**Background**

Laboratories that fill a few dozen 96-well microplates a week find hand pipettes slow and uneven, and a pipetting robot too large and costly. They need a semi-automatic 96-channel pipetting workstation for the bench. The user changes the ware; the instrument handles the liquid.

**Goals**

- Draw and deliver 5 to 200 µL in all 96 channels at once, adjustable in steps of 0.1 µL or finer.
- Put on and remove 96 disposable tips. Each takes about 10 N to seat and as much to free. Seating depth may differ by 0.3 mm between rows.
- Hold a tip box and one plate or reservoir together. Bringing either into place takes one hand and under 20 N.
- Reach within 1 mm of the reservoir's floor.
- Let service replace a single damaged tip fitting.
- Hold position if power fails, and let the user free the ware.

**Constraints**

- Ware: SBS footprint 127.76 x 85.48 mm, 9 mm pitch. Tip box 55.5 mm high, with tips standing 9.5 mm above it. Reservoir 30 mm high, floor 1.2 mm thick.
- Tips: 50 mm long, mouth 5.35 mm, collar 7.2 mm, for the 200 µL cone (4.75 mm at its end, widening 0.07 mm per mm over 10 mm).
- Control by a 242 x 153 x 7.5 mm tablet, charged in place.
- Space: 470 mm wide, 320 mm deep, 650 mm high, with tablet and all moving parts at their furthest, without the power plug. One person lifts it: 23 kg at most.
- An obstacle, such as a hand, may never be pressed with over 100 N.
- Must not tip over at 10° (IEC 61010-1).
- Supply: 24 V, 2.5 A adapter. Room at 15 to 35 °C; wiped with 70% ethanol.
- 300 a year, mid-priced; accuracy comes before cost.
- The maker is an instrument workshop with machining and sheet metal. It can't pay for injection moulds, and it assembles by hand.

The designer's answer:

## What 96 tips ask of a bench instrument

Seating sets the largest load: 96 x 10 N = 960 N, upward on the head and downward on the ware. Dosing forces are far smaller. The frame is therefore designed as a small press, and the pump as a fine instrument inside it.

The second demand is travel. A 50 mm tip must clear the ware and then almost touch the reservoir's floor. From its working height the head goes down 86.5 mm, which leaves 0.3 mm under the tips. Another 3 mm upward brings it to its top stop.

## What moves, and who moves it

| Choice | Option | Result |
|---|---|---|
| Vertical motion | Hand lever | 960 N from a 100 N hand needs 9.6:1, so 89.5 mm of travel takes about 860 mm of hand movement |
| | Rising stage | Lifts open liquid and the ware changer with it |
| | **Motor-driven head** | Ware stays at one height; chosen |
| Two ware places | Turntable | Even with the nests back to back and the pivot in front of the head, they swing 151 mm forward; with the column behind, that makes 329 mm of depth, over the limit |
| | Head moving sideways | The 960 N guide must also travel 136 mm across |
| | **Sliding tray** | Moved by hand, only 420 mm wide over both ends; chosen |
| Piston seal | Ring on each piston | Needs 96 finely finished bores |
| | **Fixed ring, smooth piston** | Only the piston needs a fine surface; chosen |

The tray slides on two 5 mm rods in acetal blocks. Its underside runs less than 0.1 mm above them, so under the seating load it settles on the blocks and spares the rods. At each end a lug meets a block, and a sprung pin on the flank of a dimple holds it there. The nests are 128.4 x 86.2 mm, which gives the ware about 0.7 mm of play.

## A C-frame that stays square at 960 N

Two sills carry the stage and two uprights. The head hangs on two arms that pass through slots in the column face to a carriage on two 12 mm rails. One Tr10x2 screw stands behind the rails, 130 mm from the head's centre, clear of the pump.

- **Rail blocks:** 960 N x 130 mm, shared by two rails with blocks 50 mm apart, gives about 1,250 N on each block, against a static rating of about 5,900 N.
- **Uprights, 16 x 55 mm:** 480 N x 132.5 mm = 64 N m each, about 11 MPa at the tie-screw holes.
- **Sills, 20 x 34 mm:** 480 N x 120 mm over the section left by a 6.6 mm hole gives 22 MPa.

Strength is ample: tripled for the hole's edge, the sills' 22 MPa makes 66 MPa, against a fatigue strength of about 97 MPa for 6061-T6. Stiffness sets the depths. With carriage and joints included, I estimate 0.1 mm between the first and last rows.

With 0.15 thread friction the screw needs about 1.03 N mm per newton: 960 N takes 990 N mm of the motor's 2,100 at 2 mm/s. Its 4° lead angle is below the friction angle, 8.5° at 0.15 and still 5.7° at 0.1, so it holds without power; so does the dosing screw, at 3.3°. A hex key through the roof turns it by hand.

## One plate, 96 pistons

A 3 mm piston has an area of 7.07 mm², so 200 µL takes 28.3 mm. A 4 mm piston would need only 15.9 mm, but any play would count 1.8 times as much. With a 1 mm lead and 200 steps a turn, one step is 0.005 mm or 0.035 µL.

All pistons hang in one plate. A silicone pad presses each head down with about 8 N, three times its seal's drag, so seal drag can't lift it. The 3.2 mm plate holes let each piston find its own seal. The stroke has 1.7 mm to spare for taking up the nut's play, and 3 mm below zero blows out 21 µL.

## Tips on, tips off

Each nozzle ends in a 3 mm nose, which enters a 5.35 mm mouth up to 1.1 mm off centre. Its flange bears upward on the cylinder block, and a screwed plate holds it from below. With stripper and plate off, any nozzle can be changed.

The dosing motor also ejects. Below blow-out, the piston plate pushes four pins and a stripper. A flat stripper would meet 960 N at once: at 0.59 N mm per newton that takes 566 of the motor's 600 N mm before any seal drag. A stepped underside frees six groups of 16 instead. I allow 500 N in all, or 295 N mm.

## Keeping 960 N away from fingers

The whole lift force passes through a load cell under the nut. Above 50 N the controller's hardware blocks downward steps. Seating needs more, so a higher limit of 1,300 N applies only with the tip box's nest under the head and the head over 66 mm down, where the nozzles enter the tips. An emergency stop sits on the right side. So far the front is open for quick ware changes.

## Pieces and how they are made

At 300 a year, machining and folded sheet avoid expensive tools.

| Pieces | Material | Process | What it asks |
|---|---|---|---|
| Frame, stage, tray, block, head plates | aluminium 6061-T6 | milled, anodised | round inside corners; relieved nest corners |
| Nozzles, ejector pins | stainless 303 | turned | steps along one axis |
| Pistons | stainless 304 | cold-headed, ground | plain shank, small head, lead-in |
| Plinth, column face, skirt, shutter | aluminium 5052-H32 | laser cut; plinth and skirt bent | one thickness each |
| Housing, roof, tabs, rear panel | steel DC01, 1.2 mm | laser cut, bent where needed, powder coated | housing in two halves, welded behind the dock |
| Rod bearings; detent pins | acetal; PEEK | milled; turned | plain bores; round section |
| Dock | cast polyurethane | vacuum cast | 2.5 mm walls, no injection mould |
| Pad; lens | silicone; PET | laser cut | flat |
| Springs; boards | stainless 304; FR4 | coiled; etched and populated | closed ends; standoff holes |

Rails, linear bearings, shafts, motors with screws, load cell, sensors, O-rings, switches and feet are bought.

## Building it so that it aligns itself

1. Fit feet, sills, plinth and the stage with its guard to the base.
2. Add the uprights with ties and rails, then carriage, bridge and lift motor. Tighten the load cell last, once the nut has found the spindle.
3. Build the head separately: nozzles, seals, stripper, shafts, pistons and motor plate. Tighten the linear bearings last, through holes in the motor plate.
4. Fit the column face. Dowel the head to the carriage; add skirt, tray and controller.
5. Lower the housing with its dock over the frame; close roof and rear panel.

## Check against the brief

| Target | Verdict |
|---|---|
| 5 to 200 µL | Stroke met: 28.3 mm sweeps 200 µL; the volume drawn, at both ends of the range, to be tested by weighing |
| 0.1 µL steps | Met: 0.035 µL |
| Seat tips at 10 N each | Met by calculation: 990 of 2,100 N mm |
| Free all tips | To be tested; every collar is pushed at least 4 mm |
| Rows within 0.3 mm | To be tested; estimate 0.1 mm |
| Two places, under 20 N | To be tested; estimate 11 N for the tray; the guard must also open with one hand and under 20 N |
| Within 1 mm of the floor | Met: 0.3 mm nominal, 0.6 mm for a row seated 0.3 mm deeper |
| Ware and tip interfaces | Met: SBS nests with 0.6 to 0.7 mm of play, 9 mm grid, 200 µL cone (4.75 mm, widening 0.07 mm per mm over 10 mm) |
| Single fitting replaceable | Met: four stripper screws and six plate screws give access to every nozzle |
| Holds without power, can be freed | Met: self-locking screws (4° and 3.3° against at least 5.7°), hex key |
| Tablet docked and charged | Pocket met: 154 x 8 mm for 153 x 7.5 mm; charging to be tested: the sprung contacts need a tablet with charging pads in its lower edge |
| 470 x 320 x 650 mm | 420 x 276 x 564 mm without the guard; to be checked with the guard open |
| 23 kg | To be tested; estimate 19 kg without the guard |
| Obstacle under 100 N | **Missed in the last 20.5 mm over the tip box's nest, and by the stripper**, which the dosing motor can push with 600 / 0.59 = about 1,000 N, less seal drag; elsewhere 50 N threshold for the lift, to be tested |
| 10° tilt | To be tested with the tray out and the guard open; feet are 246 x 204 mm apart |
| 24 V, 2.5 A | To be tested |
| 15 to 35 °C, ethanol wiping | To be tested |
| Mid-priced | Not costed |

The missed target is the main weakness. In that zone only firmware can tell a finger from tight tips, by comparing force with height. Firmware alone also detects a broken ground wire on the load cell. Both need proving before release, but fingers can't depend on firmware alone: before release a guard round the front and both sides, closed above and behind the tray's ends, must also be added, with a switch that cuts off both motors while it is open, and tests must show that no finger can reach the head or the stripper. The model that follows doesn't have this guard yet (the stage's own guard is only a low front wall); it has to fit within 470 x 320 x 650 mm even when open, and adds a hand movement to each ware change and each shift of the tray.

design.py (build123d, millimetres) builds the pieces and their assembly, and ends with product, the parts list, where each made piece names the folder of its shop programs. Its other words: bodies: what moves as one, the first standing still; joins: how the copies of a body hold; joints: a tree, each at 0 in the pose drawn; stops: copies that meet at the end of a range; couples: gears, screws, belts and cables; followers: pushed along until they touch; springs: their two ends; order: each copy with the way it comes from, and how far; show: about six seconds of the product at work; yearly: how many are made in a year; spec: the ratings, loads, sizes and flows of such a product; aside: pushed off its place meanwhile; harnesses: wires and cables with their ends, holds and runs, cut to length. Part 1 of 3:

FILE: design.py
"""96-channel pipetting workstation, 5 to 200 uL: a motor lowers the head, another drives the pistons, the hand shifts the tray."""
from math import atan2, cos, degrees, radians, sin, tan

from build123d import *


UP, DOWN, LEFT, RIGHT, FRONT, BACK = (0, 0, 1), (0, 0, -1), (-1, 0, 0), (1, 0, 0), (0, -1, 0), (0, 1, 0)
ABOVE, BELOW = (Align.CENTER, Align.CENTER, Align.MIN), (Align.CENTER, Align.CENTER, Align.MAX)
BEHIND = (Align.CENTER, Align.MIN, Align.MIN)
CUT, SIDES = Mode.SUBTRACT, (-1, 1)
THREAD_PITCH = {2.5: 0.45, 3: 0.5, 4: 0.7, 5: 0.8, 6: 1, 8: 1, 16: 1}  # M8 and M16 are fine
CLEARANCE = {2.5: 2.7, 3: 3.4, 4: 4.5, 5: 5.5, 6: 6.6}
COUNTERBORE = {2.5: 5, 3: 6.5, 4: 8, 5: 10, 6: 11}
CAP_HEAD = {2.5: (4.5, 2), 3: (5.5, 2.5), 4: (7, 3), 5: (8.5, 4), 6: (10, 5)}  # ISO 4762: head, key
DOWEL_D, DOWEL_L, PULL_DOWEL_L, DOWEL_SEAT, DOWEL_HOLE, DOWEL_DEPTH = 4, 12, 16, 3.98, 4.02, 7


def pairs(x, *others):
    return [(side * x, other) for side in SIDES for other in others]


def corners(x, y):
    return pairs(x, -y, y)


def placed(place, spots):
    return [tuple((place * Pos(*spot)).position)[:2] for spot in spots]


def sink(d):
    return d + 0.5


# Base; x = y = 0 is the middle of the head
FOOT_H, FOOT_WEB = 18, 6
BASE_W, BASE_D, BASE_T, BASE_R, BASE_Y, EDGE = 292, 250, 12, 20, 53, 1
BASE_TOP = FOOT_H + BASE_T
FEET = pairs(123, BASE_Y - 102, BASE_Y + 102)
GRIP, GRIPS = (26, 132, 6), pairs(122, BASE_Y)

# Housing
WIDTH, HOOD_Y, COLUMN_Y, REAR_Y, HEIGHT = 200, -74, 70, 169, 438
SHEET, CORNER_R, THROAT_R = 1.2, 10, 16
HOOD_H, THROAT_H = 228, 198  # the hood's lower edge over the base, in front and at the column
FLANGE, SOLE_Y = 15, (83, 165)
NUT_X = WIDTH / 2 - 8.5
SOLE_SCREWS, REAR_NUTS = pairs(NUT_X, 95, 150), pairs(NUT_X, 25, 220, 415)
ROOF_SCREWS, TAB_W, TAB_LEG, KEY_HOLE = pairs(88, -42, 122), 30, 18, 6
LIGHT_PORT, LIGHT_PORT_H = (24, 14, 4), 270
FACE_W, FACE_T, FACE_LOW, FACE_HIGH_X = 197, 2, pairs(76, 40), 40
SLOT_X, SLOT_W, SLOT_H = 77.5, 15, (113, 315)
SHUTTER_W, SHUTTER_H, SHUTTER_T, SHUTTER_TAB, SHUTTER_SCREWS = 188, 109, 1.5, (76, 14), pairs(28, 7)
WIRE_WAY = (14, 11)
JACK_X, SWITCH_X, INLET_H, PANEL_HOLE, CLINCH_HOLE = -25, 20, 22, 4, 4.2
STOP_Y, STOP_H, STOP_D, STOP_HOLE, STOP_TRAVEL = -10, 395, 16, 16.3, 4  # emergency stop on the right side

# Stage and tray
STAGE_Y, PLINTH_H, STAGE_T, STAGE_R = -70, 36, 10, 4
PLINTH_T, PLINTH_RETURN, PLINTH_NUTS, SPIGOT_H = 1.5, 20, pairs(88, 18), 2
GUARD_T, GUARD_H, GUARD_BEVEL = 12, 34, 7
STAGE_Z = BASE_TOP + PLINTH_H
STAGE_TOP, GUARD_Y = STAGE_Z + STAGE_T, STAGE_Y + GUARD_T
TRAY_L, TRAY_W, TRAY_H, TRAY_R, TRAY_Z = 284, 96, 15.5, 5, 77
LUG_L, LUG_W, LUG_H, NOTCH = 26, 13, 8.5, (16, 10, 4)
NOTCH_DEPTH, RIB_Y = 1.5, (8, 28)
END_SLOTS = [(LUG_W - TRAY_W / 2, -RIB_Y[1]), (-RIB_Y[0], RIB_Y[0]), (RIB_Y[1], TRAY_W / 2 - LUG_W)]
NEST, NEST_DEPTH, NEST_X, NEST_LEAD, RELIEF_D = (128.4, 86.2), 3, 68, 0.8, 5  # SBS nest
NEST_Z = TRAY_Z + TRAY_H - NEST_DEPTH
RELIEFS = [(side * NEST_X + x, y) for side in SIDES for x, y in corners(NEST[0] / 2 - 1, NEST[1] / 2 - 1)]
ROD_D, ROD_L, ROD_Y, ROD_Z, ROD_BORE = 5, 280, 40, 81.5, 5.1
BEARING_L, BEARING_Y, BEARING_H, ROD_FLOAT = 24, (-46, 66), 9.4, 1  # the front rod guides, the rear one floats in a slot
BEARING_X = TRAY_L / 2 - LUG_L - NEST_X - BEARING_L / 2
BEARING_PIN_Y, BEARING_PIN_HOLE, THUMB_Y, THUMB_L = -25, 4.05, 59, 16  # tray and bearings lift off for washing
DIMPLE_X, DIMPLE_Z, DIMPLE_D = 120, 88.5, 4.5
TRACK_X, TRACK_RAMP, TRACK_DEPTH = 88, 8, 1.7  # the tray's front is relieved for the idle detent
DETENT_D, DETENT_HEAD, DETENT_GUIDE, DETENT_STROKE = 3, (4.5, 1.5), 4.5, 1.6
DETENT_X = DIMPLE_X - NEST_X - 0.25  # on the dimple's flank, so that it presses the tray against its stop
BAR_L, BAR_T, BAR_H, BAR_SCREW_X, DETENT_BORES = 120, 9.5, 18, 24, (3.05, 4.7)
DETENT_SPRING = {"wire": 0.5, "outer": 4.2, "active_coils": 10, "free_length": 15.5, "fitted_length": 10.5}
DETENTS, DETENT_Y = pairs(DETENT_X, DIMPLE_Z), GUARD_Y + BAR_T - DETENT_GUIDE
DETENT_L, DETENT_SPRING_Y = DETENT_STROKE - TRAY_W / 2 - DETENT_Y, DETENT_Y - DETENT_HEAD[1] - DETENT_SPRING["fitted_length"]
BAR_SCREWS, GUARD_SCREWS = pairs(BAR_SCREW_X, GUARD_Y + BAR_T / 2), pairs(40, BAR_H / 2)
PROXIMITY_D, PROXIMITY_L, PROXIMITY_GAP = 8, 22, 1.5
TRAY_SENSORS = pairs(BEARING_X + BEARING_L / 2 + 0.5, (LUG_W - TRAY_W) / 2)  # one for each nest: a lug trips it as the detent draws the tray home

# Column and lift
SILL_W, SILL_H, SILL_Y = 20, PLINTH_H - SPIGOT_H, -30
SILL_TOP = BASE_TOP + SILL_H
UPRIGHT_X, UPRIGHT_Y, UPRIGHT_T, UPRIGHT_D, UPRIGHT_H = 58, 105, 16, 55, 286
UPRIGHT_BOLTS, UPRIGHT_DOWEL = (15, 47), 31
UPRIGHT_SCREWS = pairs(UPRIGHT_X, *(UPRIGHT_Y + y for y in UPRIGHT_BOLTS))
SILL_BOLTS, STAGE_BOLTS, STAGE_DOWELS, STAGE_SINK = (8, 78), (-8, 42), (-20, 56), 7
SILL_DOWELS = (*STAGE_DOWELS, UPRIGHT_Y + UPRIGHT_DOWEL)
SILL_SCREWS, STAGE_SCREWS = pairs(UPRIGHT_X, *SILL_BOLTS), pairs(UPRIGHT_X, *STAGE_BOLTS)
UPRIGHT_SIDE = UPRIGHT_X + UPRIGHT_T / 2
TIE_L, TIE_T, TIE_H, TIE_BOLTS = 2 * UPRIGHT_X - UPRIGHT_T, 12, 40, (-12, 12)
RAIL_Z, RAIL_L, RAIL_W, RAIL_HOLES, RAIL_WEB, RAIL_SHOULDER = 154, 195, 12, range(10, 195, 25), 3.5, 1.5  # MGN12
LIFT_DOWN, LIFT_UP, LIFT_Y, LIFT_LEAD, LIFT_SCREW_L = 86.5, 3, 130, 2, 135
CARRIAGE_Y, CARRIAGE_Z, CARRIAGE_T, CARRIAGE_H = 80, 247, 12, 100
SLIDER_W, SLIDER_H, ARM_BOLTS, ARM_DOWELS = 27, (25, 75), (7, 30, 48, 76), (21, 59)
SLIDER_DOWELS = [(UPRIGHT_X - (SLIDER_W + DOWEL_D) / 2, h) for h in SLIDER_H]  # the right blocks lie against them
SLIDER_HOLES, SLIDER_THREAD, SLIDER_SINK = corners(10, 10), 3.5, 3  # MGN12H
SLIDER_SCREWS = [(x + u, h + v) for x, h in pairs(UPRIGHT_X, *SLIDER_H) for u, v in SLIDER_HOLES]
BRACKET_W, BRACKET_L, BRACKET_H, BRACKET_Z, BRACKET_BOLTS = 44, 64, 30, 295, pairs(14, 7, 23)
BRACKET_Y, BRACKET_TOP = CARRIAGE_Y + CARRIAGE_T, BRACKET_Z + BRACKET_H
TIE_Z = [BRACKET_Z - LIFT_DOWN - TIE_H / 2 - drop for drop in (0, 100)]
CELL_D, CELL_T, CELL_BOLTS, CELL_FLOAT = 54, 12, corners(16, 16), 1  # the load cell between nut and bracket carries the whole lift force
CELL_TOP, CELL_SCREWS = BRACKET_TOP + CELL_T, placed(Pos(0, LIFT_Y), CELL_BOLTS)
SEAT_ZONE, ZONE_Z, ZONE_NOTCH_W = 66, 200, 24  # over 50 N is let through only this far down, with the nozzles inside the boxed tips
BRIDGE_Z, BRIDGE_T, BRIDGE_Y = SILL_TOP + UPRIGHT_H, 12, COLUMN_Y + FACE_T
BRIDGE_TOP = BRIDGE_Z + BRIDGE_T
CABLE_HOLES, CABLE_HOLE_D, BRIDGE_POSTS = pairs(40, 110), 16, pairs(40, 123)
LIFT_FLAG, LIFT_MOTOR_W, LIFT_MOTOR_L, DOSE_MOTOR_L = (-10, CARRIAGE_Y + CARRIAGE_T / 2), 60, 86, 60
NEMA23, NEMA23_PILOT, NEMA23_FLANGE = corners(23.57, 23.57), 38.1, 5
NEMA17, NEMA17_PILOT = corners(15.5, 15.5), 22
LIFT_NUT = {"d": 10, "body": 16, "length": 20, "flange": 30, "thick": 5, "circle": 23}  # Tr10x2
DOSE_NUT = {"d": 6, "body": 10, "length": 15, "flange": 22, "thick": 3.5, "circle": 16}  # Tr6x1
PILOT_PLAY = 0.04
BOARD_W, BOARD_H, BOARD_T, SPACER_H = 90, 110, 1.6, 6
BOARD_HOLES = corners(40, (TIE_Z[0] - TIE_Z[1]) / 2)
BOARD_AT = Plane((0, UPRIGHT_Y + TIE_T + SPACER_H, sum(TIE_Z) / 2), x_dir=LEFT, z_dir=BACK).location

# Head
PITCH, COLUMNS, ROWS = 9, 12, 8  # wells 96
GRID = [((i - (COLUMNS - 1) / 2) * PITCH, (j - (ROWS - 1) / 2) * PITCH) for j in range(ROWS) for i in range(COLUMNS)]
STRIPPER, STRIPPER_T, STRIPPER_HOLE, STEP_R = (112, 78, 2), 5, 6.1, 4
STRIPPER_STEPS = [(COLUMNS - 2 * k, 0.5 * k) for k in range(1, COLUMNS // 2)]  # columns, depth: tips leave in six groups of 16
HEAD_Z, NOZZLE_PLATE_T, NOZZLE_HOLE, NOZZLE_RECESS = 241, 5, 6, 7.7
NOZZLE_D, NOZZLE_L, NECK_D, NECK_L = 5.8, 20.5, 4.5, 1.5
SHOULDER_L = 1  # a cone over the neck leads the returning stripper back onto the nozzle
NOZZLE_FLANGE_D, NOZZLE_FLANGE_T, SHANK_D, SHANK_L, SHANK_PLAY = 7.5, 1, 5, 6, 0.03
NOZZLE_SEAL, NOZZLE_GLAND = (4.8, 1), (6.6, 1.2)  # 18% squeeze
NOZZLE_SCREWS = [(x, y) for x in (-36, 0, 36) for y in (-18, 18)]
BLOCK_Z, BLOCK_L, BLOCK_W, BLOCK_H = HEAD_Z + NOZZLE_PLATE_T, 148, 88, 39
BLOCK_TOP, NOZZLE_TOP = BLOCK_Z + BLOCK_H, BLOCK_Z + SHANK_L - HEAD_Z
CONE_D, CONE_L, TAPER, SEATED = 4.75, 10, 0.07, 7  # tip cone 200
NOSE_D, NOSE_L = 3, 1.5  # it finds a tip that is 1.1 off centre
CYLINDER_D, CYLINDER_IN_NOZZLE, AIRWAY_D = 3.3, 18.5, 1.6
TIP_L, TIP_BORE, TIP_SEAT, COLLAR_D, COLLAR_H = 50, 5.35, CONE_D - 0.04, 7.2, 9.5  # a 200 uL tip for 96-channel heads seals on a band 2 long
TIP_Z = HEAD_Z - NOZZLE_L + SEATED
ARM_T, ARM_H = 10, 83
ARM_X = BLOCK_L / 2 + ARM_T
BLOCK_BOLTS, BLOCK_BOLT_Z, SKIRT_BOLTS = (-20, 0, 20), 266, [(-34, 290), (54, 290)]
BLOCK_DOWELS = pairs(36, BLOCK_BOLT_Z)
CARRIAGE_DOWELS = [(CARRIAGE_Y + CARRIAGE_T / 2, CARRIAGE_Z + h) for h in ARM_DOWELS]
SKIRT_T, SKIRT_R, SKIRT_Y, SKIRT_Z, SKIRT_H = 1.5, 3, (-48.5, 66), 245, 135

# Pump
PISTON_D, PISTON_L, PISTON_HEAD_D, PISTON_HEAD_H, PISTON_LEAD, PISTON_HOLE = 3, 73, 5, 2, 0.4, 3.2
STROKE, DOSE_UP, BLOW_OUT, EJECT, DOSE_LEAD, DOSE_SCREW_L = 28.3, 30, 3, 15, 1, 80  # 28.3 mm is 200 uL; a short stroke takes up the nut's play first
DOSE_DOWN = BLOW_OUT + EJECT
PISTON_SEAL, GLAND, GLAND_LEAD = (2.8, 1.5), (5.6, 1.6), 0.2  # 13% squeeze, in silicone grease; the retainer holds the ring without end play
PUMP_L, RETAINER_T, RETAINER_FUNNEL, PUMP_SCREWS = 109, 3, 5.8, corners(36, 39.5)
PINS, PIN_D, PIN_L, PIN_BORE, PIN_THREAD = corners(45, 18), 4, 75, 4.2, 7
CLIP_GROOVE, CLIP_T = 3.2, 0.6  # DIN 6799
RETURN_SPRING = {"wire": 0.5, "outer": 5.3, "active_coils": 18, "free_length": 36, "fitted_length": 28}
SPRING_BORE, SPRING_SUNK = 5.7, 8
SPRING_Z = BLOCK_TOP - SPRING_SUNK
CLIP_Z = SPRING_Z + RETURN_SPRING["fitted_length"]
PISTON_PLATE_Z, PISTON_PLATE_T = HEAD_Z + PIN_L + BLOW_OUT, 10
PAD, PAD_T, PAD_SQUEEZE = (105, 69, 3), 2, 0.4  # 40 Shore A: it holds each piston's head down with 8 N, three times its seal's drag
HEAD_ROOM, HEAD_ROOM_H = (106, 70, 3.5), PISTON_HEAD_H + PAD_T - PAD_SQUEEZE
DRIVE_Z, DRIVE_L, DRIVE_T = PISTON_PLATE_Z + PISTON_PLATE_T, 146, 14
DRIVE_TOP = DRIVE_Z + DRIVE_T
SHAFTS, SHAFT_D, SHAFT_L, SHAFT_SEATS = corners(62.5, 27), 8, 100, (5, 2)
BUSHING_D, BUSHING_L, BUSHING_FLANGE, BUSHING_WEB, BUSHING_HOLES = 15, 45, 5, 1.9, [(0, -12), (0, 12)]  # LMH8LUU
BUSHING_BORE, DRIVER_HOLE = BUSHING_D + 0.2, 6.2  # the nut centres the plate; the bearings are screwed tight last, through the motor plate
BUSHING_SCREWS = [spot for shaft in SHAFTS for spot in placed(Pos(*shaft), BUSHING_HOLES)]
MOTOR_PLATE_Z, MOTOR_PLATE_T = BLOCK_TOP + SHAFT_L - sum(SHAFT_SEATS), 8
MOTOR_Z, NUT_RELIEF = MOTOR_PLATE_Z + MOTOR_PLATE_T, (25, 3)
DOSE_FLAG, HEAD_POST = (36, -18), (40, 36)
FLAG_D, FLAG_L, FLAG_SEAT, FLAG_HOLE, SENSOR_T = 3, 26, 2.98, 5.5, 6
LIFT_FLAG_DEPTH, DOSE_FLAG_DEPTH = 7, 9  # the pins are pressed to the floor
SENSOR_HOLES = pairs(9.5, 5)
DOSE_SENSOR, LIFT_SENSOR = Pos(*DOSE_FLAG), Pos(*LIFT_FLAG) * Rot(Z=90)

# Dock, from the middle of its lower rear edge
DOCK_W, DOCK_H, DOCK_Z, DOCK_HEEL, KNEE, LEAN, DOCK_WALL = 162, 199, 268, 2, (-24, 21), 2.5, 2.5
TABLET_W, TABLET_H, TABLET_T, LEDGE, WINDOW_W, WINDOW_H = 153, 242, 7.5, 33, 141, 42
DOCK_AT, DOCK_FACE = Pos(0, HOOD_Y, DOCK_Z), Location((0, *KNEE), (-LEAN, 0, 0))
CHIN = Location((0, -DOCK_HEEL, 0), (degrees(atan2(KNEE[1], KNEE[0] + DOCK_HEEL)), 0, 0))
LENS_L, LENS_W, LENS_T, LENS_AT = 70, 5, 1.5, CHIN * Pos(0, 15)
DOCK_SCREWS, PILOT_D, PILOT_DEPTH = pairs(66, 36, 110), 2.4, 7.5
LIGHT_W, LIGHT_H, LIGHT_Y, LIGHT_Z, LIGHT_HOLES = 90, 36, -5, 29, pairs(20, 3)
TABLET_AT = DOCK_AT * DOCK_FACE * Pos(0, DOCK_WALL + 0.5, LEDGE)
CONTACT_FLANGE, CONTACT_BODY, CONTACT_SUNK = (16, 4, 1), (10, 3, 1), 1.3  # it charges the tablet
CONTACT_AT = DOCK_FACE * Pos(0, 4.8, LEDGE - CONTACT_SUNK)

# Ware
SBS, SBS_FLANGE = (127.76, 85.48, 3.2), 2.41  # SBS plate
BOX_H, RESERVOIR_H = 55.5, 30
TO_BOX, TO_COLLAR = TIP_Z - COLLAR_H - NEST_Z - BOX_H, HEAD_Z - STRIPPER_T - TIP_Z


def level(z, spots):
    return [(x, y, z) for x, y in spots]


def wall(y, spots, z=0):
    return [(x, y, z + h) for x, h in spots]


def flank(x, spots, z=0):
    return [(x, y, z + h) for y, h in spots]


def facing(way, points):
    return [Plane(point, z_dir=way).location for point in points]


def bolt_circle(nut, y=0):
    r = nut["circle"] / 2
    return [(r, y), (0, y + r), (-r, y), (0, y - r)]


def slab(size, height, z=0, spots=((0, 0),), mode=Mode.ADD):
    """A rounded rectangle (length, width, radius), extruded from z."""
    with BuildSketch(Plane.XY.offset(z)) as outline:
        with Locations(*spots):
            RectangleRounded(*size)
    extrude(outline.sketch, height, mode=mode)


def drilled(way, points, d, depth):
    with Locations(*facing(way, points)):
        Cylinder(d / 2, depth, align=BELOW, mode=CUT)


def tapped(way, points, d, depth):
    """Blind threads, drilled two pitches deeper."""
    drilled(way, points, d, depth)
    drilled(way, points, d - THREAD_PITCH[d], depth + 2 * THREAD_PITCH[d])


def reamed(way, points, d, depth):
    """Blind seats, drilled 1 deeper."""
    drilled(way, points, d, depth)
    drilled(way, points, round(d - 0.2, 1), depth + 1)


def counterbored(way, points, d, depth):
    drilled(way, points, CLEARANCE[d], depth)
    drilled(way, points, COUNTERBORE[d], sink(d))


def countersunk(way, points, d):
    with Locations(*facing(way, points)):
        Cone(0, d / 2, d / 2, align=BELOW, mode=CUT)


def turned(*profile):
    with BuildSketch(Plane.XZ) as half:
        Polygon(*profile, align=None)
    revolve(half.sketch, Axis.Z)


def hexagon(flats, height, z=0, mode=Mode.ADD):
    with BuildSketch(Plane.XY.offset(z)) as outline:
        RegularPolygon(flats / 2, 6, major_radius=False)
    extrude(outline.sketch, height, mode=mode)


# ---- Base, stage and tray

def make_base():
    with BuildPart() as base:
        slab((BASE_W, BASE_D, BASE_R), BASE_T, spots=[(0, BASE_Y)])
        slab(GRIP, BASE_T, spots=GRIPS, mode=CUT)
        chamfer(base.edges().group_by(Axis.Z)[-1], EDGE)
        tapped(DOWN, level(0, FEET), 4, 7.5)
        tapped(UP, level(BASE_T, SOLE_SCREWS), 3, 8)
        counterbored(DOWN, level(0, UPRIGHT_SCREWS + SILL_SCREWS), 6, BASE_T)
        drilled(DOWN, level(0, STAGE_SCREWS), CLEARANCE[4], BASE_T)
        drilled(DOWN, level(0, STAGE_SCREWS), COUNTERBORE[4], STAGE_SINK)
    return base.part


def make_sill():
    """The lower limb of the C: stage and upright stand on it, on dowels."""
    with BuildPart() as sill:
        with Locations((0, SILL_Y)):
            Box(SILL_W, UPRIGHT_Y + UPRIGHT_D - SILL_Y, SILL_H, align=BEHIND)
        drilled(DOWN, [(0, UPRIGHT_Y + y, 0) for y in UPRIGHT_BOLTS], CLEARANCE[6], SILL_H)
        drilled(DOWN, [(0, y, 0) for y in STAGE_BOLTS], CLEARANCE[4], SILL_H)
        tapped(DOWN, [(0, y, 0) for y in SILL_BOLTS], 6, 13)
        reamed(UP, [(0, y, SILL_H) for y in SILL_DOWELS], DOWEL_SEAT, DOWEL_DEPTH)
    return sill.part


def plinth_plan(inset):
    with BuildSketch() as plan:
        with Locations((0, (STAGE_Y + COLUMN_Y) / 2)):
            Rectangle(WIDTH - 2 * inset, COLUMN_Y - STAGE_Y - 2 * inset)
        fillet(plan.vertices().group_by(Axis.Y)[0], STAGE_R - inset)
        fillet(plan.vertices().group_by(Axis.Y)[-1], 2 * PLINTH_T - inset)
    return plan.sketch


def make_plinth():
    with BuildPart() as plinth:
        with BuildSketch():
            add(plinth_plan(0))
            add(plinth_plan(PLINTH_T), mode=CUT)
        extrude(amount=PLINTH_H - 0.2)
        Box(WIDTH - 2 * PLINTH_RETURN, COLUMN_Y, PLINTH_H, align=BEHIND, mode=CUT)
        drilled(BACK, wall(COLUMN_Y, PLINTH_NUTS), CLINCH_HOLE, PLINTH_T)
    return plinth.part


def make_stage():
    with BuildPart() as stage:
        extrude(plinth_plan(PLINTH_T + 0.2), -SPIGOT_H)
        split(bisect_by=Plane.XZ.offset(-GUARD_Y), keep=Keep.BOTTOM)
        with Locations((0, GUARD_Y)):
            Box(WIDTH, COLUMN_Y - GUARD_Y, STAGE_T, align=BEHIND)
        tapped(DOWN, level(-SPIGOT_H, STAGE_SCREWS), 4, 7.5)
        reamed(DOWN, level(-SPIGOT_H, pairs(UPRIGHT_X, *STAGE_DOWELS)), DOWEL_HOLE, DOWEL_DEPTH)
        drilled(DOWN, level(-SPIGOT_H, BAR_SCREWS), CLEARANCE[4], SPIGOT_H + STAGE_T)
        drilled(DOWN, level(-SPIGOT_H, TRAY_SENSORS), PROXIMITY_D, SPIGOT_H + STAGE_T)
        reamed(UP, level(STAGE_T, pairs(BEARING_X, BEARING_PIN_Y)), DOWEL_SEAT, DOWEL_DEPTH)
        tapped(UP, level(STAGE_T, pairs(BEARING_X, THUMB_Y)), 4, 8)
        tapped(BACK, wall(COLUMN_Y, FACE_LOW, -PLINTH_H), 3, 8)
    return stage.part


def make_guard():
    with BuildPart() as guard:
        extrude(plinth_plan(0), GUARD_H)
        extrude(plinth_plan(PLINTH_T + 0.2), -SPIGOT_H)
        split(bisect_by=Plane.XZ.offset(-GUARD_Y))
        with BuildSketch(Plane.YZ):
            with Locations((STAGE_Y, GUARD_H)):
                RegularPolygon(GUARD_BEVEL, 4)
        extrude(amount=WIDTH / 2, both=True, mode=CUT)
        tapped(BACK, wall(GUARD_Y, GUARD_SCREWS, STAGE_T), 4, 8.2)
        drilled(BACK, wall(GUARD_Y, DETENTS, -STAGE_Z), DETENT_BORES[1], GUARD_Y - DETENT_SPRING_Y)
    return guard.part


def make_rod_bearing():
    with BuildPart() as bearing:
        with Locations((0, BEARING_Y[0])):
            Box(BEARING_L, BEARING_Y[1] - BEARING_Y[0], BEARING_H, align=BEHIND)
        with BuildSketch(Plane.YZ.offset(-BEARING_L / 2)):
            with Locations((-ROD_Y, ROD_Z - STAGE_TOP)):
                Circle(ROD_BORE / 2)
            with Locations((ROD_Y, ROD_Z - STAGE_TOP)):
                SlotCenterToCenter(ROD_FLOAT, ROD_BORE)
        extrude(amount=BEARING_L, mode=CUT)
        reamed(DOWN, [(0, BEARING_PIN_Y, 0)], BEARING_PIN_HOLE, 6)
        drilled(DOWN, [(0, THUMB_Y, 0)], CLEARANCE[4], BEARING_H)
    return bearing.part


def make_detent_bar():
    with BuildPart() as bar:
        Box(BAR_L, BAR_T, BAR_H, align=BEHIND)
        drilled(FRONT, wall(0, DETENTS, -STAGE_TOP), DETENT_BORES[0], BAR_T)
        drilled(FRONT, wall(0, DETENTS, -STAGE_TOP), DETENT_BORES[1], BAR_T - DETENT_GUIDE)
        counterbored(BACK, wall(BAR_T, GUARD_SCREWS), 4, BAR_T)
        tapped(DOWN, level(0, pairs(BAR_SCREW_X, BAR_T / 2)), 4, 10)
    return bar.part


def make_detent_pin():
    """Its head keeps it in the bar when the tray is off."""
    with BuildPart() as pin:
        Cylinder(DETENT_HEAD[0] / 2, DETENT_HEAD[1], align=BELOW)
        Cylinder(DETENT_D / 2, DETENT_L - DETENT_D / 2, align=ABOVE)
        with Locations((0, 0, DETENT_L - DETENT_D / 2)):
            Sphere(DETENT_D / 2, arc_size1=0, align=ABOVE)
    return pin.part


def make_tray():
    with BuildPart() as tray:
        with BuildSketch() as plan:
            RectangleRounded(TRAY_L, TRAY_W, TRAY_R)
            with Locations((0, -TRAY_W / 2)):
                Polygon((-TRACK_X, 0), (TRACK_X, 0), (TRACK_X - TRACK_RAMP, TRACK_DEPTH), (TRACK_RAMP - TRACK_X, TRACK_DEPTH), align=None, mode=CUT)
            fillet(plan.vertices().filter_by_position(Axis.X, -TRACK_X - 1, TRACK_X + 1), 10)
        extrude(amount=TRAY_H)
        chamfer(tray.edges().group_by(Axis.Z)[-1], EDGE)
        with Locations(*level(TRAY_H, pairs(NEST_X, 0))):
            Box(*NEST, NEST_DEPTH, align=BELOW, mode=CUT)
        chamfer([edge for rim in tray.faces().sort_by(Axis.Z)[-1].inner_wires() for edge in rim.edges()], NEST_LEAD)
        drilled(UP, level(TRAY_H, RELIEFS), RELIEF_D, NEST_DEPTH)
        Box(TRAY_L - 2 * LUG_L, TRAY_W, LUG_H, align=ABOVE, mode=CUT)
        for y0, y1 in END_SLOTS:
            with Locations((0, y0)):
                Box(TRAY_L, y1 - y0, LUG_H, align=BEHIND, mode=CUT)
        slab(NOTCH, NOTCH_DEPTH, LUG_H, pairs(TRAY_L / 2, 0), CUT)
        for side in SIDES:
            drilled((side, 0, 0), flank(side * TRAY_L / 2, pairs(ROD_Y, ROD_Z - TRAY_Z)), ROD_BORE, LUG_L)
            drilled((0, side, 0), wall(side * TRAY_W / 2, pairs(DIMPLE_X, ROD_Z - TRAY_Z)), 3, TRAY_W / 2 - ROD_Y)
        countersunk(FRONT, wall(-TRAY_W / 2, pairs(DIMPLE_X, DIMPLE_Z - TRAY_Z)), DIMPLE_D)
    return tray.part


# ---- Column and lift

def make_upright():
    with BuildPart() as upright:
        Box(UPRIGHT_T, UPRIGHT_D, UPRIGHT_H, align=BEHIND)
        with Locations((RAIL_W / 2, -RAIL_SHOULDER)):
            Box((UPRIGHT_T - RAIL_W) / 2, RAIL_SHOULDER, UPRIGHT_H, align=Align.MIN)
        drilled(DOWN, [(0, UPRIGHT_DOWEL, 0)], DOWEL_HOLE, DOWEL_DEPTH)
        tapped(DOWN, [(0, y, 0) for y in UPRIGHT_BOLTS], 6, 17)
        tapped(UP, [(0, y, UPRIGHT_H) for y in UPRIGHT_BOLTS], 6, 17)
        tapped(FRONT, [(0, 0, RAIL_Z - SILL_TOP + h) for h in RAIL_HOLES], 3, 8)
        drilled(RIGHT, [(UPRIGHT_T / 2, TIE_T / 2, z - SILL_TOP + h) for z in TIE_Z for h in TIE_BOLTS], CLEARANCE[4], UPRIGHT_T)
    return upright.part


def make_cross_tie():
    with BuildPart() as tie:
        Box(TIE_L, TIE_T, TIE_H)
        for side in SIDES:
            tapped((side, 0, 0), [(side * TIE_L / 2, 0, h) for h in TIE_BOLTS], 4, 11)
        drilled(BACK, wall(TIE_T / 2, pairs(BOARD_HOLES[0][0], 0)), 3, TIE_T)
        drilled(BACK, [(0, TIE_T / 2, ZONE_Z - TIE_Z[0])], PROXIMITY_D, TIE_T)
    return tie.part


def make_bridge():
    with BuildPart() as bridge:
        with Locations((0, BRIDGE_Y)):
            Box(2 * UPRIGHT_SIDE, REAR_Y - BRIDGE_Y, BRIDGE_T, align=BEHIND)
        drilled(UP, [(0, LIFT_Y, BRIDGE_T)], NEMA23_PILOT + 0.2, BRIDGE_T)
        drilled(UP, level(BRIDGE_T, placed(Pos(0, LIFT_Y), NEMA23)), 5, BRIDGE_T)
        counterbored(UP, level(BRIDGE_T, UPRIGHT_SCREWS), 6, BRIDGE_T)
        drilled(UP, level(BRIDGE_T, CABLE_HOLES), CABLE_HOLE_D, BRIDGE_T)
        drilled(UP, level(BRIDGE_T, BRIDGE_POSTS), 4, BRIDGE_T)
        drilled(UP, level(BRIDGE_T, [LIFT_FLAG]), FLAG_HOLE, BRIDGE_T)
        drilled(UP, level(BRIDGE_T, placed(LIFT_SENSOR, SENSOR_HOLES)), 3, BRIDGE_T)
        tapped(FRONT, wall(BRIDGE_Y, pairs(FACE_HIGH_X, BRIDGE_T / 2)), 3, 8)
        tapped(BACK, wall(REAR_Y, pairs(FACE_HIGH_X, BRIDGE_T / 2)), 3, 8)
    return bridge.part


def make_carriage():
    with BuildPart() as carriage:
        with BuildSketch(Plane.XZ):
            Rectangle(BLOCK_L, CARRIAGE_H, align=(Align.CENTER, Align.MIN))
            RectangleRounded(ZONE_NOTCH_W, 2 * (ZONE_Z + SEAT_ZONE - CARRIAGE_Z), 7, mode=CUT)
        extrude(amount=-CARRIAGE_T)
        drilled(FRONT, wall(0, SHUTTER_SCREWS), 3, CARRIAGE_T)
        reamed(BACK, wall(CARRIAGE_T, SLIDER_DOWELS), DOWEL_SEAT, DOWEL_DEPTH)
        drilled(FRONT, wall(0, SLIDER_SCREWS), CLEARANCE[3], CARRIAGE_T)
        drilled(FRONT, wall(0, SLIDER_SCREWS), COUNTERBORE[3], SLIDER_SINK)
        counterbored(FRONT, wall(0, BRACKET_BOLTS, BRACKET_Z - CARRIAGE_Z), 5, CARRIAGE_T)
        for side in SIDES:
            tapped((side, 0, 0), [(side * BLOCK_L / 2, CARRIAGE_T / 2, h) for h in ARM_BOLTS], 5, 13)
            reamed((side, 0, 0), [(side * BLOCK_L / 2, CARRIAGE_T / 2, h) for h in ARM_DOWELS], DOWEL_SEAT, DOWEL_DEPTH)
        reamed(UP, [(LIFT_FLAG[0], CARRIAGE_T / 2, CARRIAGE_H)], FLAG_SEAT, LIFT_FLAG_DEPTH)
    return carriage.part


def make_nut_bracket():
    with BuildPart() as bracket:
        Box(BRACKET_W, BRACKET_L, BRACKET_H, align=BEHIND)
        drilled(UP, [(0, LIFT_Y - BRACKET_Y, BRACKET_H)], LIFT_NUT["body"] + 2, BRACKET_H)
        bolts = level(0, placed(Pos(0, -BRACKET_Y), CELL_SCREWS))
        drilled(DOWN, bolts, 4 + CELL_FLOAT, BRACKET_H)
        drilled(DOWN, bolts, COUNTERBORE[4], sink(4))
        tapped(FRONT, wall(0, BRACKET_BOLTS), 5, 12)
    return bracket.part


def arm(side):
    with BuildPart() as plate:
        with BuildSketch(Plane.YZ):
            with Locations((-BLOCK_W / 2, 0)):
                Rectangle(BLOCK_W / 2 + BRACKET_Y, ARM_H, align=Align.MIN)
        extrude(amount=-side * ARM_T)
        bolts = [(y, BLOCK_BOLT_Z - CARRIAGE_Z) for y in BLOCK_BOLTS] + [(CARRIAGE_Y + CARRIAGE_T / 2, h) for h in ARM_BOLTS]
        counterbored((side, 0, 0), flank(0, bolts), 5, ARM_T)
        drilled((side, 0, 0), flank(0, BLOCK_DOWELS + CARRIAGE_DOWELS, -CARRIAGE_Z), DOWEL_HOLE, ARM_T)
        drilled((side, 0, 0), flank(0, SKIRT_BOLTS, -CARRIAGE_Z), 3, ARM_T)
    return plate.part


def make_left_arm():
    return arm(-1)


def make_right_arm():
    return arm(1)


# ---- Head

def make_cylinder_block():
    with BuildPart() as block:
        slab((BLOCK_L, BLOCK_W, 2), BLOCK_H)
        for side in SIDES:
            tapped((side, 0, 0), [(side * BLOCK_L / 2, y, BLOCK_BOLT_Z - BLOCK_Z) for y in BLOCK_BOLTS], 5, 13)
            reamed((side, 0, 0), flank(side * BLOCK_L / 2, BLOCK_DOWELS, -BLOCK_Z), DOWEL_SEAT, DOWEL_DEPTH)
        tapped(UP, level(BLOCK_H, PUMP_SCREWS), 3, 8)
        tapped(DOWN, level(0, NOZZLE_SCREWS), 2.5, 8)
        drilled(UP, level(BLOCK_H, SHAFTS), SHAFT_D, SHAFT_SEATS[0])
        counterbored(DOWN, level(0, SHAFTS), 4, BLOCK_H)
        drilled(UP, level(BLOCK_H, PINS), PIN_BORE, BLOCK_H)
        drilled(UP, level(BLOCK_H, PINS), SPRING_BORE, SPRING_SUNK)
        drilled(UP, level(BLOCK_H, GRID), CYLINDER_D, BLOCK_H)
        reamed(DOWN, level(0, GRID), SHANK_D, SHANK_L + 0.5)
        for way, z, gland in ((UP, BLOCK_H, GLAND), (DOWN, 0, NOZZLE_GLAND)):
            drilled(way, level(z, GRID), *gland)
            countersunk(way, level(z, GRID), gland[0] + 2 * GLAND_LEAD)
    return block.part


def make_nozzle():
    """z = 0 is the underside of the plate that holds its flange against the block."""
    shank, neck, floor, seat = (SHANK_D - SHANK_PLAY) / 2, CONE_L - NOZZLE_L, NOZZLE_TOP - CYLINDER_IN_NOZZLE, NOZZLE_PLATE_T
    with BuildPart() as nozzle:
        turned((AIRWAY_D / 2, -NOZZLE_L - NOSE_L), (NOSE_D / 2, -NOZZLE_L - NOSE_L), (CONE_D / 2, -NOZZLE_L), ((CONE_D + TAPER * CONE_L) / 2, neck),
               (NECK_D / 2, neck), (NECK_D / 2, neck + NECK_L), (NOZZLE_D / 2, neck + NECK_L + SHOULDER_L), (NOZZLE_D / 2, seat - NOZZLE_FLANGE_T),
               (NOZZLE_FLANGE_D / 2, seat - NOZZLE_FLANGE_T), (NOZZLE_FLANGE_D / 2, seat), (shank, seat), (shank, NOZZLE_TOP - 0.6),
               (shank - 0.2, NOZZLE_TOP), (CYLINDER_D / 2, NOZZLE_TOP), (CYLINDER_D / 2, floor), (AIRWAY_D / 2, floor - 0.3))
    return nozzle.part


def make_nozzle_plate():
    with BuildPart() as plate:
        slab(STRIPPER, NOZZLE_PLATE_T)
        counterbored(DOWN, level(0, NOZZLE_SCREWS), 2.5, NOZZLE_PLATE_T)
        drilled(DOWN, level(0, PINS), CLEARANCE[4], NOZZLE_PLATE_T)
        drilled(DOWN, level(0, GRID), NOZZLE_HOLE, NOZZLE_PLATE_T)
        drilled(UP, level(NOZZLE_PLATE_T, GRID), NOZZLE_RECESS, NOZZLE_FLANGE_T)
    return plate.part


def make_piston():
    with BuildPart() as piston:
        Cylinder(PISTON_HEAD_D / 2, PISTON_HEAD_H, align=ABOVE)
        Cylinder(PISTON_D / 2, PISTON_L, align=BELOW)
        chamfer(piston.edges().sort_by(Axis.Z)[0], PISTON_LEAD)
    return piston.part


def make_seal_retainer():
    with BuildPart() as retainer:
        slab((PUMP_L, BLOCK_W, 2), RETAINER_T)
        drilled(DOWN, level(0, GRID + PUMP_SCREWS), CLEARANCE[3], RETAINER_T)
        drilled(DOWN, level(0, PINS), SPRING_BORE, RETAINER_T)
        countersunk(UP, level(RETAINER_T, GRID), RETAINER_FUNNEL)
    return retainer.part


def make_piston_plate():
    with BuildPart() as plate:
        slab((PUMP_L, BLOCK_W, 2), PISTON_PLATE_T)
        slab(HEAD_ROOM, -HEAD_ROOM_H, PISTON_PLATE_T, mode=CUT)
        drilled(DOWN, level(0, PUMP_SCREWS), 3, PISTON_PLATE_T)
        drilled(DOWN, [(0, 0, 0)], DOSE_NUT["d"] + 1, PISTON_PLATE_T)
        drilled(DOWN, level(0, GRID), PISTON_HOLE, PISTON_PLATE_T)
    return plate.part


def make_piston_pad():
    with BuildPart() as pad:
        slab(PAD, PAD_T)
        drilled(DOWN, [(0, 0, 0)], DOSE_NUT["d"] + 1.5, PAD_T)
    return pad.part


def make_drive_plate():
    with BuildPart() as plate:
        slab((DRIVE_L, BLOCK_W, 6), DRIVE_T)
        drilled(DOWN, level(0, SHAFTS), BUSHING_BORE, DRIVE_T)
        drilled(DOWN, [(0, 0, 0)], DOSE_NUT["body"] + PILOT_PLAY, DRIVE_T)
        drilled(DOWN, level(0, bolt_circle(DOSE_NUT) + BUSHING_SCREWS), 3, DRIVE_T)
        reamed(UP, level(DRIVE_T, [DOSE_FLAG]), FLAG_SEAT, DOSE_FLAG_DEPTH)
        counterbored(UP, level(DRIVE_T, PUMP_SCREWS), 3, DRIVE_T)
    return plate.part


def make_motor_plate():
    with BuildPart() as plate:
        slab((DRIVE_L, BLOCK_W, 6), MOTOR_PLATE_T)
        drilled(DOWN, level(0, SHAFTS), SHAFT_D, SHAFT_SEATS[1])
        drilled(DOWN, level(0, SHAFTS), CLEARANCE[4], MOTOR_PLATE_T)
        drilled(DOWN, [(0, 0, 0)], NEMA17_PILOT + PILOT_PLAY, MOTOR_PLATE_T)
        drilled(DOWN, [(0, 0, 0)], *NUT_RELIEF)
        counterbored(DOWN, level(0, NEMA17), 3, MOTOR_PLATE_T)
        drilled(DOWN, level(0, BUSHING_SCREWS), DRIVER_HOLE, MOTOR_PLATE_T)
        drilled(DOWN, level(0, [DOSE_FLAG]), FLAG_HOLE, MOTOR_PLATE_T)
        drilled(DOWN, level(0, placed(DOSE_SENSOR, SENSOR_HOLES)), 3, MOTOR_PLATE_T)
        drilled(DOWN, level(0, [HEAD_POST]), 4, MOTOR_PLATE_T)
    return plate.part


def make_stripper():
    with BuildPart() as plate:
        slab(STRIPPER, STRIPPER_T)
        for columns, depth in STRIPPER_STEPS:
            slab((columns * PITCH, ROWS * PITCH, STEP_R), depth, mode=CUT)
        counterbored(DOWN, level(0, PINS), 2.5, STRIPPER_T)
        drilled(UP, level(STRIPPER_T, GRID), STRIPPER_HOLE, STRIPPER_T)
    return plate.part


def make_ejector_pin():
    with BuildPart() as pin:
        Cylinder(PIN_D / 2, PIN_L, align=ABOVE)
        chamfer(pin.edges().sort_by(Axis.Z)[-1], 0.3)
        tapped(DOWN, [(0, 0, 0)], 2.5, PIN_THREAD)
        with Locations((0, 0, CLIP_Z - HEAD_Z - 0.05)):
            Cylinder(PIN_D, CLIP_T + 0.05, align=ABOVE, mode=CUT)
            Cylinder(CLIP_GROOVE / 2, CLIP_T + 0.05, align=ABOVE)
    return pin.part


def make_head_skirt():
    with BuildPart() as skirt:
        with BuildSketch() as plan:
            with Locations((0, SKIRT_Y[1])):
                RectangleRounded(2 * (ARM_X + SKIRT_T), 2 * (SKIRT_Y[1] - SKIRT_Y[0]), SKIRT_R + SKIRT_T)
            offset(plan.sketch, -SKIRT_T, mode=CUT)
        extrude(amount=SKIRT_H)
        split(bisect_by=Plane.XZ.offset(-SKIRT_Y[1]))
        drilled(RIGHT, flank(WIDTH / 2, SKIRT_BOLTS, -SKIRT_Z), CLEARANCE[3], WIDTH)
    return skirt.part


# ---- Housing and dock

def housing_plan(inset):
    with BuildSketch() as plan:
        with Locations((0, (HOOD_Y + REAR_Y) / 2)):
            Rectangle(WIDTH - 2 * inset, REAR_Y - HOOD_Y - 2 * inset)
        fillet(plan.vertices().group_by(Axis.Y)[0], CORNER_R + SHEET - inset)
        fillet(plan.vertices().group_by(Axis.Y)[-1], 2 * SHEET - inset)
    return plan.sketch


def throat():
    """The opening of the C, seen from the side."""
    with BuildSketch() as opening:
        Polygon((HOOD_Y - 1, 0), (COLUMN_Y, 0), (COLUMN_Y, THROAT_H), (HOOD_Y + CORNER_R + SHEET, HOOD_H), (HOOD_Y - 1, HOOD_H), align=None)
        fillet(opening.vertices().sort_by_distance((COLUMN_Y, THROAT_H))[0], THROAT_R)
    return opening.sketch


def housing_half(keep):
    # A brake can't close the whole U: two halves are butt-welded behind the dock and dressed flush
    with BuildPart() as housing:
        with BuildSketch(Plane.XZ.offset(-SOLE_Y[0])) as sole:
            RectangleRounded(WIDTH, HEIGHT, 2 * SHEET, align=(Align.CENTER, Align.MIN))
            offset(sole.sketch_local, -SHEET, mode=CUT)
            Rectangle(WIDTH, 4 * SHEET, mode=Mode.INTERSECT)
        extrude(amount=SOLE_Y[0] - SOLE_Y[1])
        with BuildSketch(Plane.XY.offset(2 * SHEET)):
            add(housing_plan(0))
            add(housing_plan(SHEET), mode=CUT)
        extrude(amount=HEIGHT - 2 * SHEET)
        Box(WIDTH - 2 * FLANGE, REAR_Y, HEIGHT, align=BEHIND, mode=CUT)
        extrude(Plane.YZ * throat(), WIDTH, both=True, mode=CUT)
        drilled(DOWN, level(0, SOLE_SCREWS), PANEL_HOLE, SHEET)
        drilled(RIGHT, [(WIDTH / 2, STOP_Y, STOP_H)], STOP_HOLE, SHEET)
        drilled(BACK, wall(REAR_Y, REAR_NUTS), CLINCH_HOLE, SHEET)
        drilled(FRONT, wall(HOOD_Y, DOCK_SCREWS, DOCK_Z - BASE_TOP), CLEARANCE[3], SHEET)
        with BuildSketch(Plane.XZ.offset(-HOOD_Y)):
            with Locations((0, LIGHT_PORT_H)):
                RectangleRounded(*LIGHT_PORT)
        extrude(amount=-SHEET, mode=CUT)
        split(bisect_by=Plane.YZ, keep=keep)
    return housing.part


def make_left_housing():
    return housing_half(Keep.BOTTOM)


def make_right_housing():
    return housing_half(Keep.TOP)


def make_roof():
    """It comes off for greasing, and the pump lifts out of its seals through the opening."""
    with BuildPart() as roof:
        with BuildSketch():
            add(housing_plan(SHEET + 0.4))
            Rectangle(WIDTH - 2 * FLANGE - 1, REAR_Y - 0.4, align=(Align.CENTER, Align.MIN))
        extrude(amount=SHEET)
        drilled(DOWN, level(0, ROOF_SCREWS), PANEL_HOLE, SHEET)
        drilled(DOWN, [(0, LIFT_Y, 0)], KEY_HOLE, SHEET)  # a hex key winds the head up without power
    return roof.part


TAB_X = WIDTH / 2 - SHEET - ROOF_SCREWS[-1][0]


def make_roof_tab():
    with BuildPart() as tab:
        with BuildSketch(Plane.XZ) as angle:
            with Locations((TAB_X, 0)):
                RectangleRounded(2 * TAB_LEG, 2 * TAB_LEG, 2 * SHEET, align=Align.MAX)
            offset(angle.sketch_local, -SHEET, mode=CUT)
            with Locations((TAB_X, 0)):
                Rectangle(TAB_LEG, TAB_LEG, align=Align.MAX, mode=Mode.INTERSECT)
        extrude(amount=TAB_W / 2, both=True)
        drilled(UP, [(0, 0, 0)], CLINCH_HOLE, SHEET)
    return tab.part


BRIDGE_EDGE_SCREWS = pairs(FACE_HIGH_X, BRIDGE_Z + BRIDGE_T / 2 - BASE_TOP)


def make_column_face():
    with BuildPart() as face:
        with BuildSketch():
            Rectangle(FACE_W, BRIDGE_TOP - BASE_TOP, align=(Align.CENTER, Align.MIN))
            with Locations(*pairs(SLOT_X, sum(SLOT_H) / 2)):
                SlotOverall(SLOT_H[1] - SLOT_H[0], SLOT_W, rotation=90, mode=CUT)
            with Locations(*FACE_LOW, *PLINTH_NUTS, *BRIDGE_EDGE_SCREWS):
                Circle(CLEARANCE[3] / 2, mode=CUT)
            RectangleRounded(WIRE_WAY[0], 2 * WIRE_WAY[1], 2, mode=CUT)
            with Locations(*pairs(UPRIGHT_X, 0)):
                RectangleRounded(SILL_W + 2, 2 * SILL_H + 2, 1, mode=CUT)
        extrude(amount=FACE_T)
    return face.part


def make_slot_shutter():
    """It hangs from the carriage and closes the slots under the arms, touching nothing."""
    with BuildPart() as shutter:
        with BuildSketch() as outline:
            with Locations((0, -1)):
                Rectangle(SHUTTER_W, SHUTTER_H, align=(Align.CENTER, Align.MAX))
            Rectangle(SHUTTER_TAB[0], 2 * SHUTTER_TAB[1])
            with Locations((0, SILL_TOP + LIFT_DOWN + 1 - CARRIAGE_Z)):
                Rectangle(2 * UPRIGHT_X + SILL_W + 2, SHUTTER_H, align=(Align.CENTER, Align.MAX), mode=CUT)
            fillet(outline.vertices(), 1.5)
        extrude(amount=SHUTTER_T)
        drilled(DOWN, level(0, SHUTTER_SCREWS), CLEARANCE[3], SHUTTER_T)
    return shutter.part


def make_rear_panel():
    with BuildPart() as panel:
        with BuildSketch():
            with Locations((0, HEIGHT / 2)):
                RectangleRounded(WIDTH - 4, HEIGHT - 1, 2)
            with Locations(*REAR_NUTS, *BRIDGE_EDGE_SCREWS):
                Circle(PANEL_HOLE / 2, mode=CUT)
            with Locations((0, 110), (0, 380)), GridLocations(60, 10, 2, 5):
                SlotOverall(48, 3, mode=CUT)
            with Locations((JACK_X, INLET_H)):
                Circle(4.15, mode=CUT)
            with Locations((SWITCH_X, INLET_H)):
                Rectangle(19.4, 13.1, mode=CUT)  # 0.2 for the coat
        extrude(amount=SHEET)
    return panel.part


BOSSES = wall(0, DOCK_SCREWS) + wall(LIGHT_Y, LIGHT_HOLES, LIGHT_Z)


def make_dock():
    top = KNEE[0] + (DOCK_H - KNEE[1]) * tan(radians(LEAN))
    with BuildPart() as dock:
        with BuildSketch(Plane.YZ) as side:
            Polygon((0, 0), (0, DOCK_H), (top, DOCK_H), KNEE, (-DOCK_HEEL, 0), align=None)
            fillet(side.vertices().sort_by(Axis.X)[0], 10)
        extrude(amount=DOCK_W / 2, both=True)
        with BuildPart(mode=CUT):  # hollow from behind, round the tablet's pocket and the bosses
            room = extrude(offset(side.sketch, -DOCK_WALL, mode=Mode.PRIVATE), DOCK_W / 2 - DOCK_WALL, both=True)
            extrude(room.faces().sort_by(Axis.Y)[-1], DOCK_WALL, BACK)
            with Locations(DOCK_FACE * Pos(0, 0, LEDGE - DOCK_WALL)):
                Box(DOCK_W, TABLET_T + 0.5 + 2 * DOCK_WALL, DOCK_H, align=BEHIND, mode=CUT)
            with Locations(*facing(BACK, BOSSES)):
                Cone(4.8, 3.5, -KNEE[0], align=BELOW, mode=CUT)
        drilled(BACK, BOSSES, PILOT_D, PILOT_DEPTH)
        with Locations(DOCK_FACE * Pos(0, DOCK_WALL, LEDGE)):
            Box(TABLET_W + 1, TABLET_T + 0.5, DOCK_H, align=BEHIND, mode=CUT)
        for size, depth in ((CONTACT_FLANGE, CONTACT_SUNK), (CONTACT_BODY, -DOCK_WALL)):
            with BuildSketch(Plane(CONTACT_AT)):
                RectangleRounded(*size)
                offset(amount=0.15)
            extrude(amount=depth, mode=CUT)
        rim = (DOCK_H - KNEE[1]) / cos(radians(LEAN))
        with BuildSketch(Plane(DOCK_FACE * Rot(X=90))) as window:
            with Locations((0, WINDOW_H)):
                Rectangle(WINDOW_W, DOCK_H, align=(Align.CENTER, Align.MIN))
            with Locations((0, rim)):
                Rectangle(2 * DOCK_W, DOCK_H, align=(Align.CENTER, Align.MIN))
            fillet(window.vertices().filter_by_position(Axis.X, -DOCK_W / 2, DOCK_W / 2), 4)
        extrude(amount=DOCK_WALL + 1, both=True, mode=CUT)
        with BuildSketch(Plane(LENS_AT)):
            SlotOverall(LENS_L + 0.3, LENS_W + 0.3)
        extrude(amount=-LENS_T, mode=CUT)
        with BuildSketch(Plane(LENS_AT)):
            SlotOverall(LENS_L - 4, LENS_W - 1.5)
        extrude(amount=-DOCK_WALL - 1, mode=CUT)
    return dock.part


def make_light_lens():
    with BuildPart() as lens:
        with BuildSketch():
            SlotOverall(LENS_L, LENS_W)
        extrude(amount=LENS_T)
    return lens.part


def circuit_board(width, height, holes):
    with BuildPart() as board:
        Box(width, height, BOARD_T, align=ABOVE)
        drilled(DOWN, level(0, holes), 3.2, BOARD_T)
    return board.part


def make_controller():
    return circuit_board(BOARD_W, BOARD_H, BOARD_HOLES)


def make_light_board():
    return circuit_board(LIGHT_W, LIGHT_H, LIGHT_HOLES)


def tube(outer, bore, length):
    with BuildPart() as sleeve:
        Cylinder(outer / 2, length, align=ABOVE)
        Hole(bore / 2)
    return sleeve.part


def coil(spring):
    return tube(spring["outer"], spring["outer"] - 2 * spring["wire"], spring["fitted_length"])


def make_return_spring():
    return coil(RETURN_SPRING)


def make_detent_spring():
    return coil(DETENT_SPRING)

# ---- Bought parts

def make_screw(standard, d, length):
    with BuildPart() as screw:
        Cylinder(d / 2, length, align=BELOW)
        if standard == "ISO4762":
            Cylinder(CAP_HEAD[d][0] / 2, d, align=ABOVE)
            hexagon(CAP_HEAD[d][1], -0.55 * d, d, CUT)
        elif standard == "ISO7380":
            turned((0, 0), (2.85, 0), (2.85, 0.25), (2.6, 0.7), (1.3, 1.65), (0, 1.65))
            hexagon(2, -1.1, 1.65, CUT)
        elif standard == "TAPPING":
            turned((0, 0), (2.85, 0), (2.85, 1.4), (1.9, 2.5), (0, 2.5))
        else:
            hexagon(1.5, -2, 0, CUT)
    return screw.part


def make_round(d, length):
    with BuildPart() as rod:
        Cylinder(d / 2, length, align=ABOVE)
        chamfer(rod.edges().filter_by(GeomType.CIRCLE), 0.2)
    return rod.part


def make_foot():
    with BuildPart() as foot:
        Cone(11, 14.5, FOOT_H, align=ABOVE)
        fillet(foot.edges().sort_by(Axis.Z)[0], 2)
        Hole(CLEARANCE[4] / 2)
        drilled(DOWN, [(0, 0, 0)], 10, FOOT_H - FOOT_WEB)
    return foot.part


def make_guide_shaft():
    with BuildPart() as shaft:
        add(make_round(SHAFT_D, SHAFT_L))
        drilled(DOWN, [(0, 0, 0)], 4, 12)
        drilled(UP, [(0, 0, SHAFT_L)], 4, 12)
    return shaft.part


def make_linear_bearing():
    with BuildPart() as bearing:
        with BuildSketch():
            Circle(16)
            Rectangle(21, 32, mode=Mode.INTERSECT)
        extrude(amount=BUSHING_FLANGE)
        Cylinder(BUSHING_D / 2, BUSHING_L - BUSHING_FLANGE, align=BELOW)
        Hole(SHAFT_D / 2 + 0.02)
        drilled(DOWN, level(0, BUSHING_HOLES), CLEARANCE[3], BUSHING_FLANGE)
        drilled(DOWN, level(BUSHING_WEB, BUSHING_HOLES), 6, BUSHING_FLANGE)
    return bearing.part


def make_o_ring(bore, cord):
    with BuildPart() as ring:
        Torus((bore + cord) / 2, cord / 2)
    return ring.part


def make_pull_dowel():
    with BuildPart() as dowel:
        add(make_round(DOWEL_D, PULL_DOWEL_L))
        drilled(UP, [(0, 0, PULL_DOWEL_L)], 2.5, 5)
    return dowel.part


def make_thumb_screw():
    with BuildPart() as screw:
        turned((0, -THUMB_L), (2, -THUMB_L), (2, 0), (4, 0), (4, 6), (8, 6), (8, 9.5), (0, 9.5))
    return screw.part


def rail_section(play=0):
    with BuildSketch() as section:
        Rectangle(RAIL_W + 2 * play, 8 + play, align=(Align.CENTER, Align.MAX))
        with Locations(*pairs(RAIL_W / 2, -5.5)):
            Circle(1.2 - play, mode=CUT)
    return section.sketch


def make_lift_rail():
    with BuildPart() as rail:
        extrude(rail_section(), RAIL_L)
        drilled(BACK, [(0, 0, h) for h in RAIL_HOLES], 3.5, 8)
        drilled(BACK, [(0, -RAIL_WEB, h) for h in RAIL_HOLES], 6, 8)
    return rail.part


def make_rail_block():
    with BuildPart() as block:
        with Locations((0, -8)):
            Box(SLIDER_W, 10, 45.4)
        extrude(rail_section(0.02), RAIL_L, both=True, mode=CUT)
        drilled(FRONT, wall(-13, SLIDER_HOLES), 3, SLIDER_THREAD)
    return block.part


def make_lift_motor():
    with BuildPart() as motor:
        slab((LIFT_MOTOR_W, LIFT_MOTOR_W, 4), LIFT_MOTOR_L)
        slab((20, 20, 5), LIFT_MOTOR_L, NEMA23_FLANGE, corners(28.2, 28.2), CUT)
        Cylinder(NEMA23_PILOT / 2, 1.6, align=BELOW)
        drilled(DOWN, level(0, NEMA23), 5.2, NEMA23_FLANGE)
        Hole(LIFT_NUT["d"] / 2 + 0.03)
    return motor.part
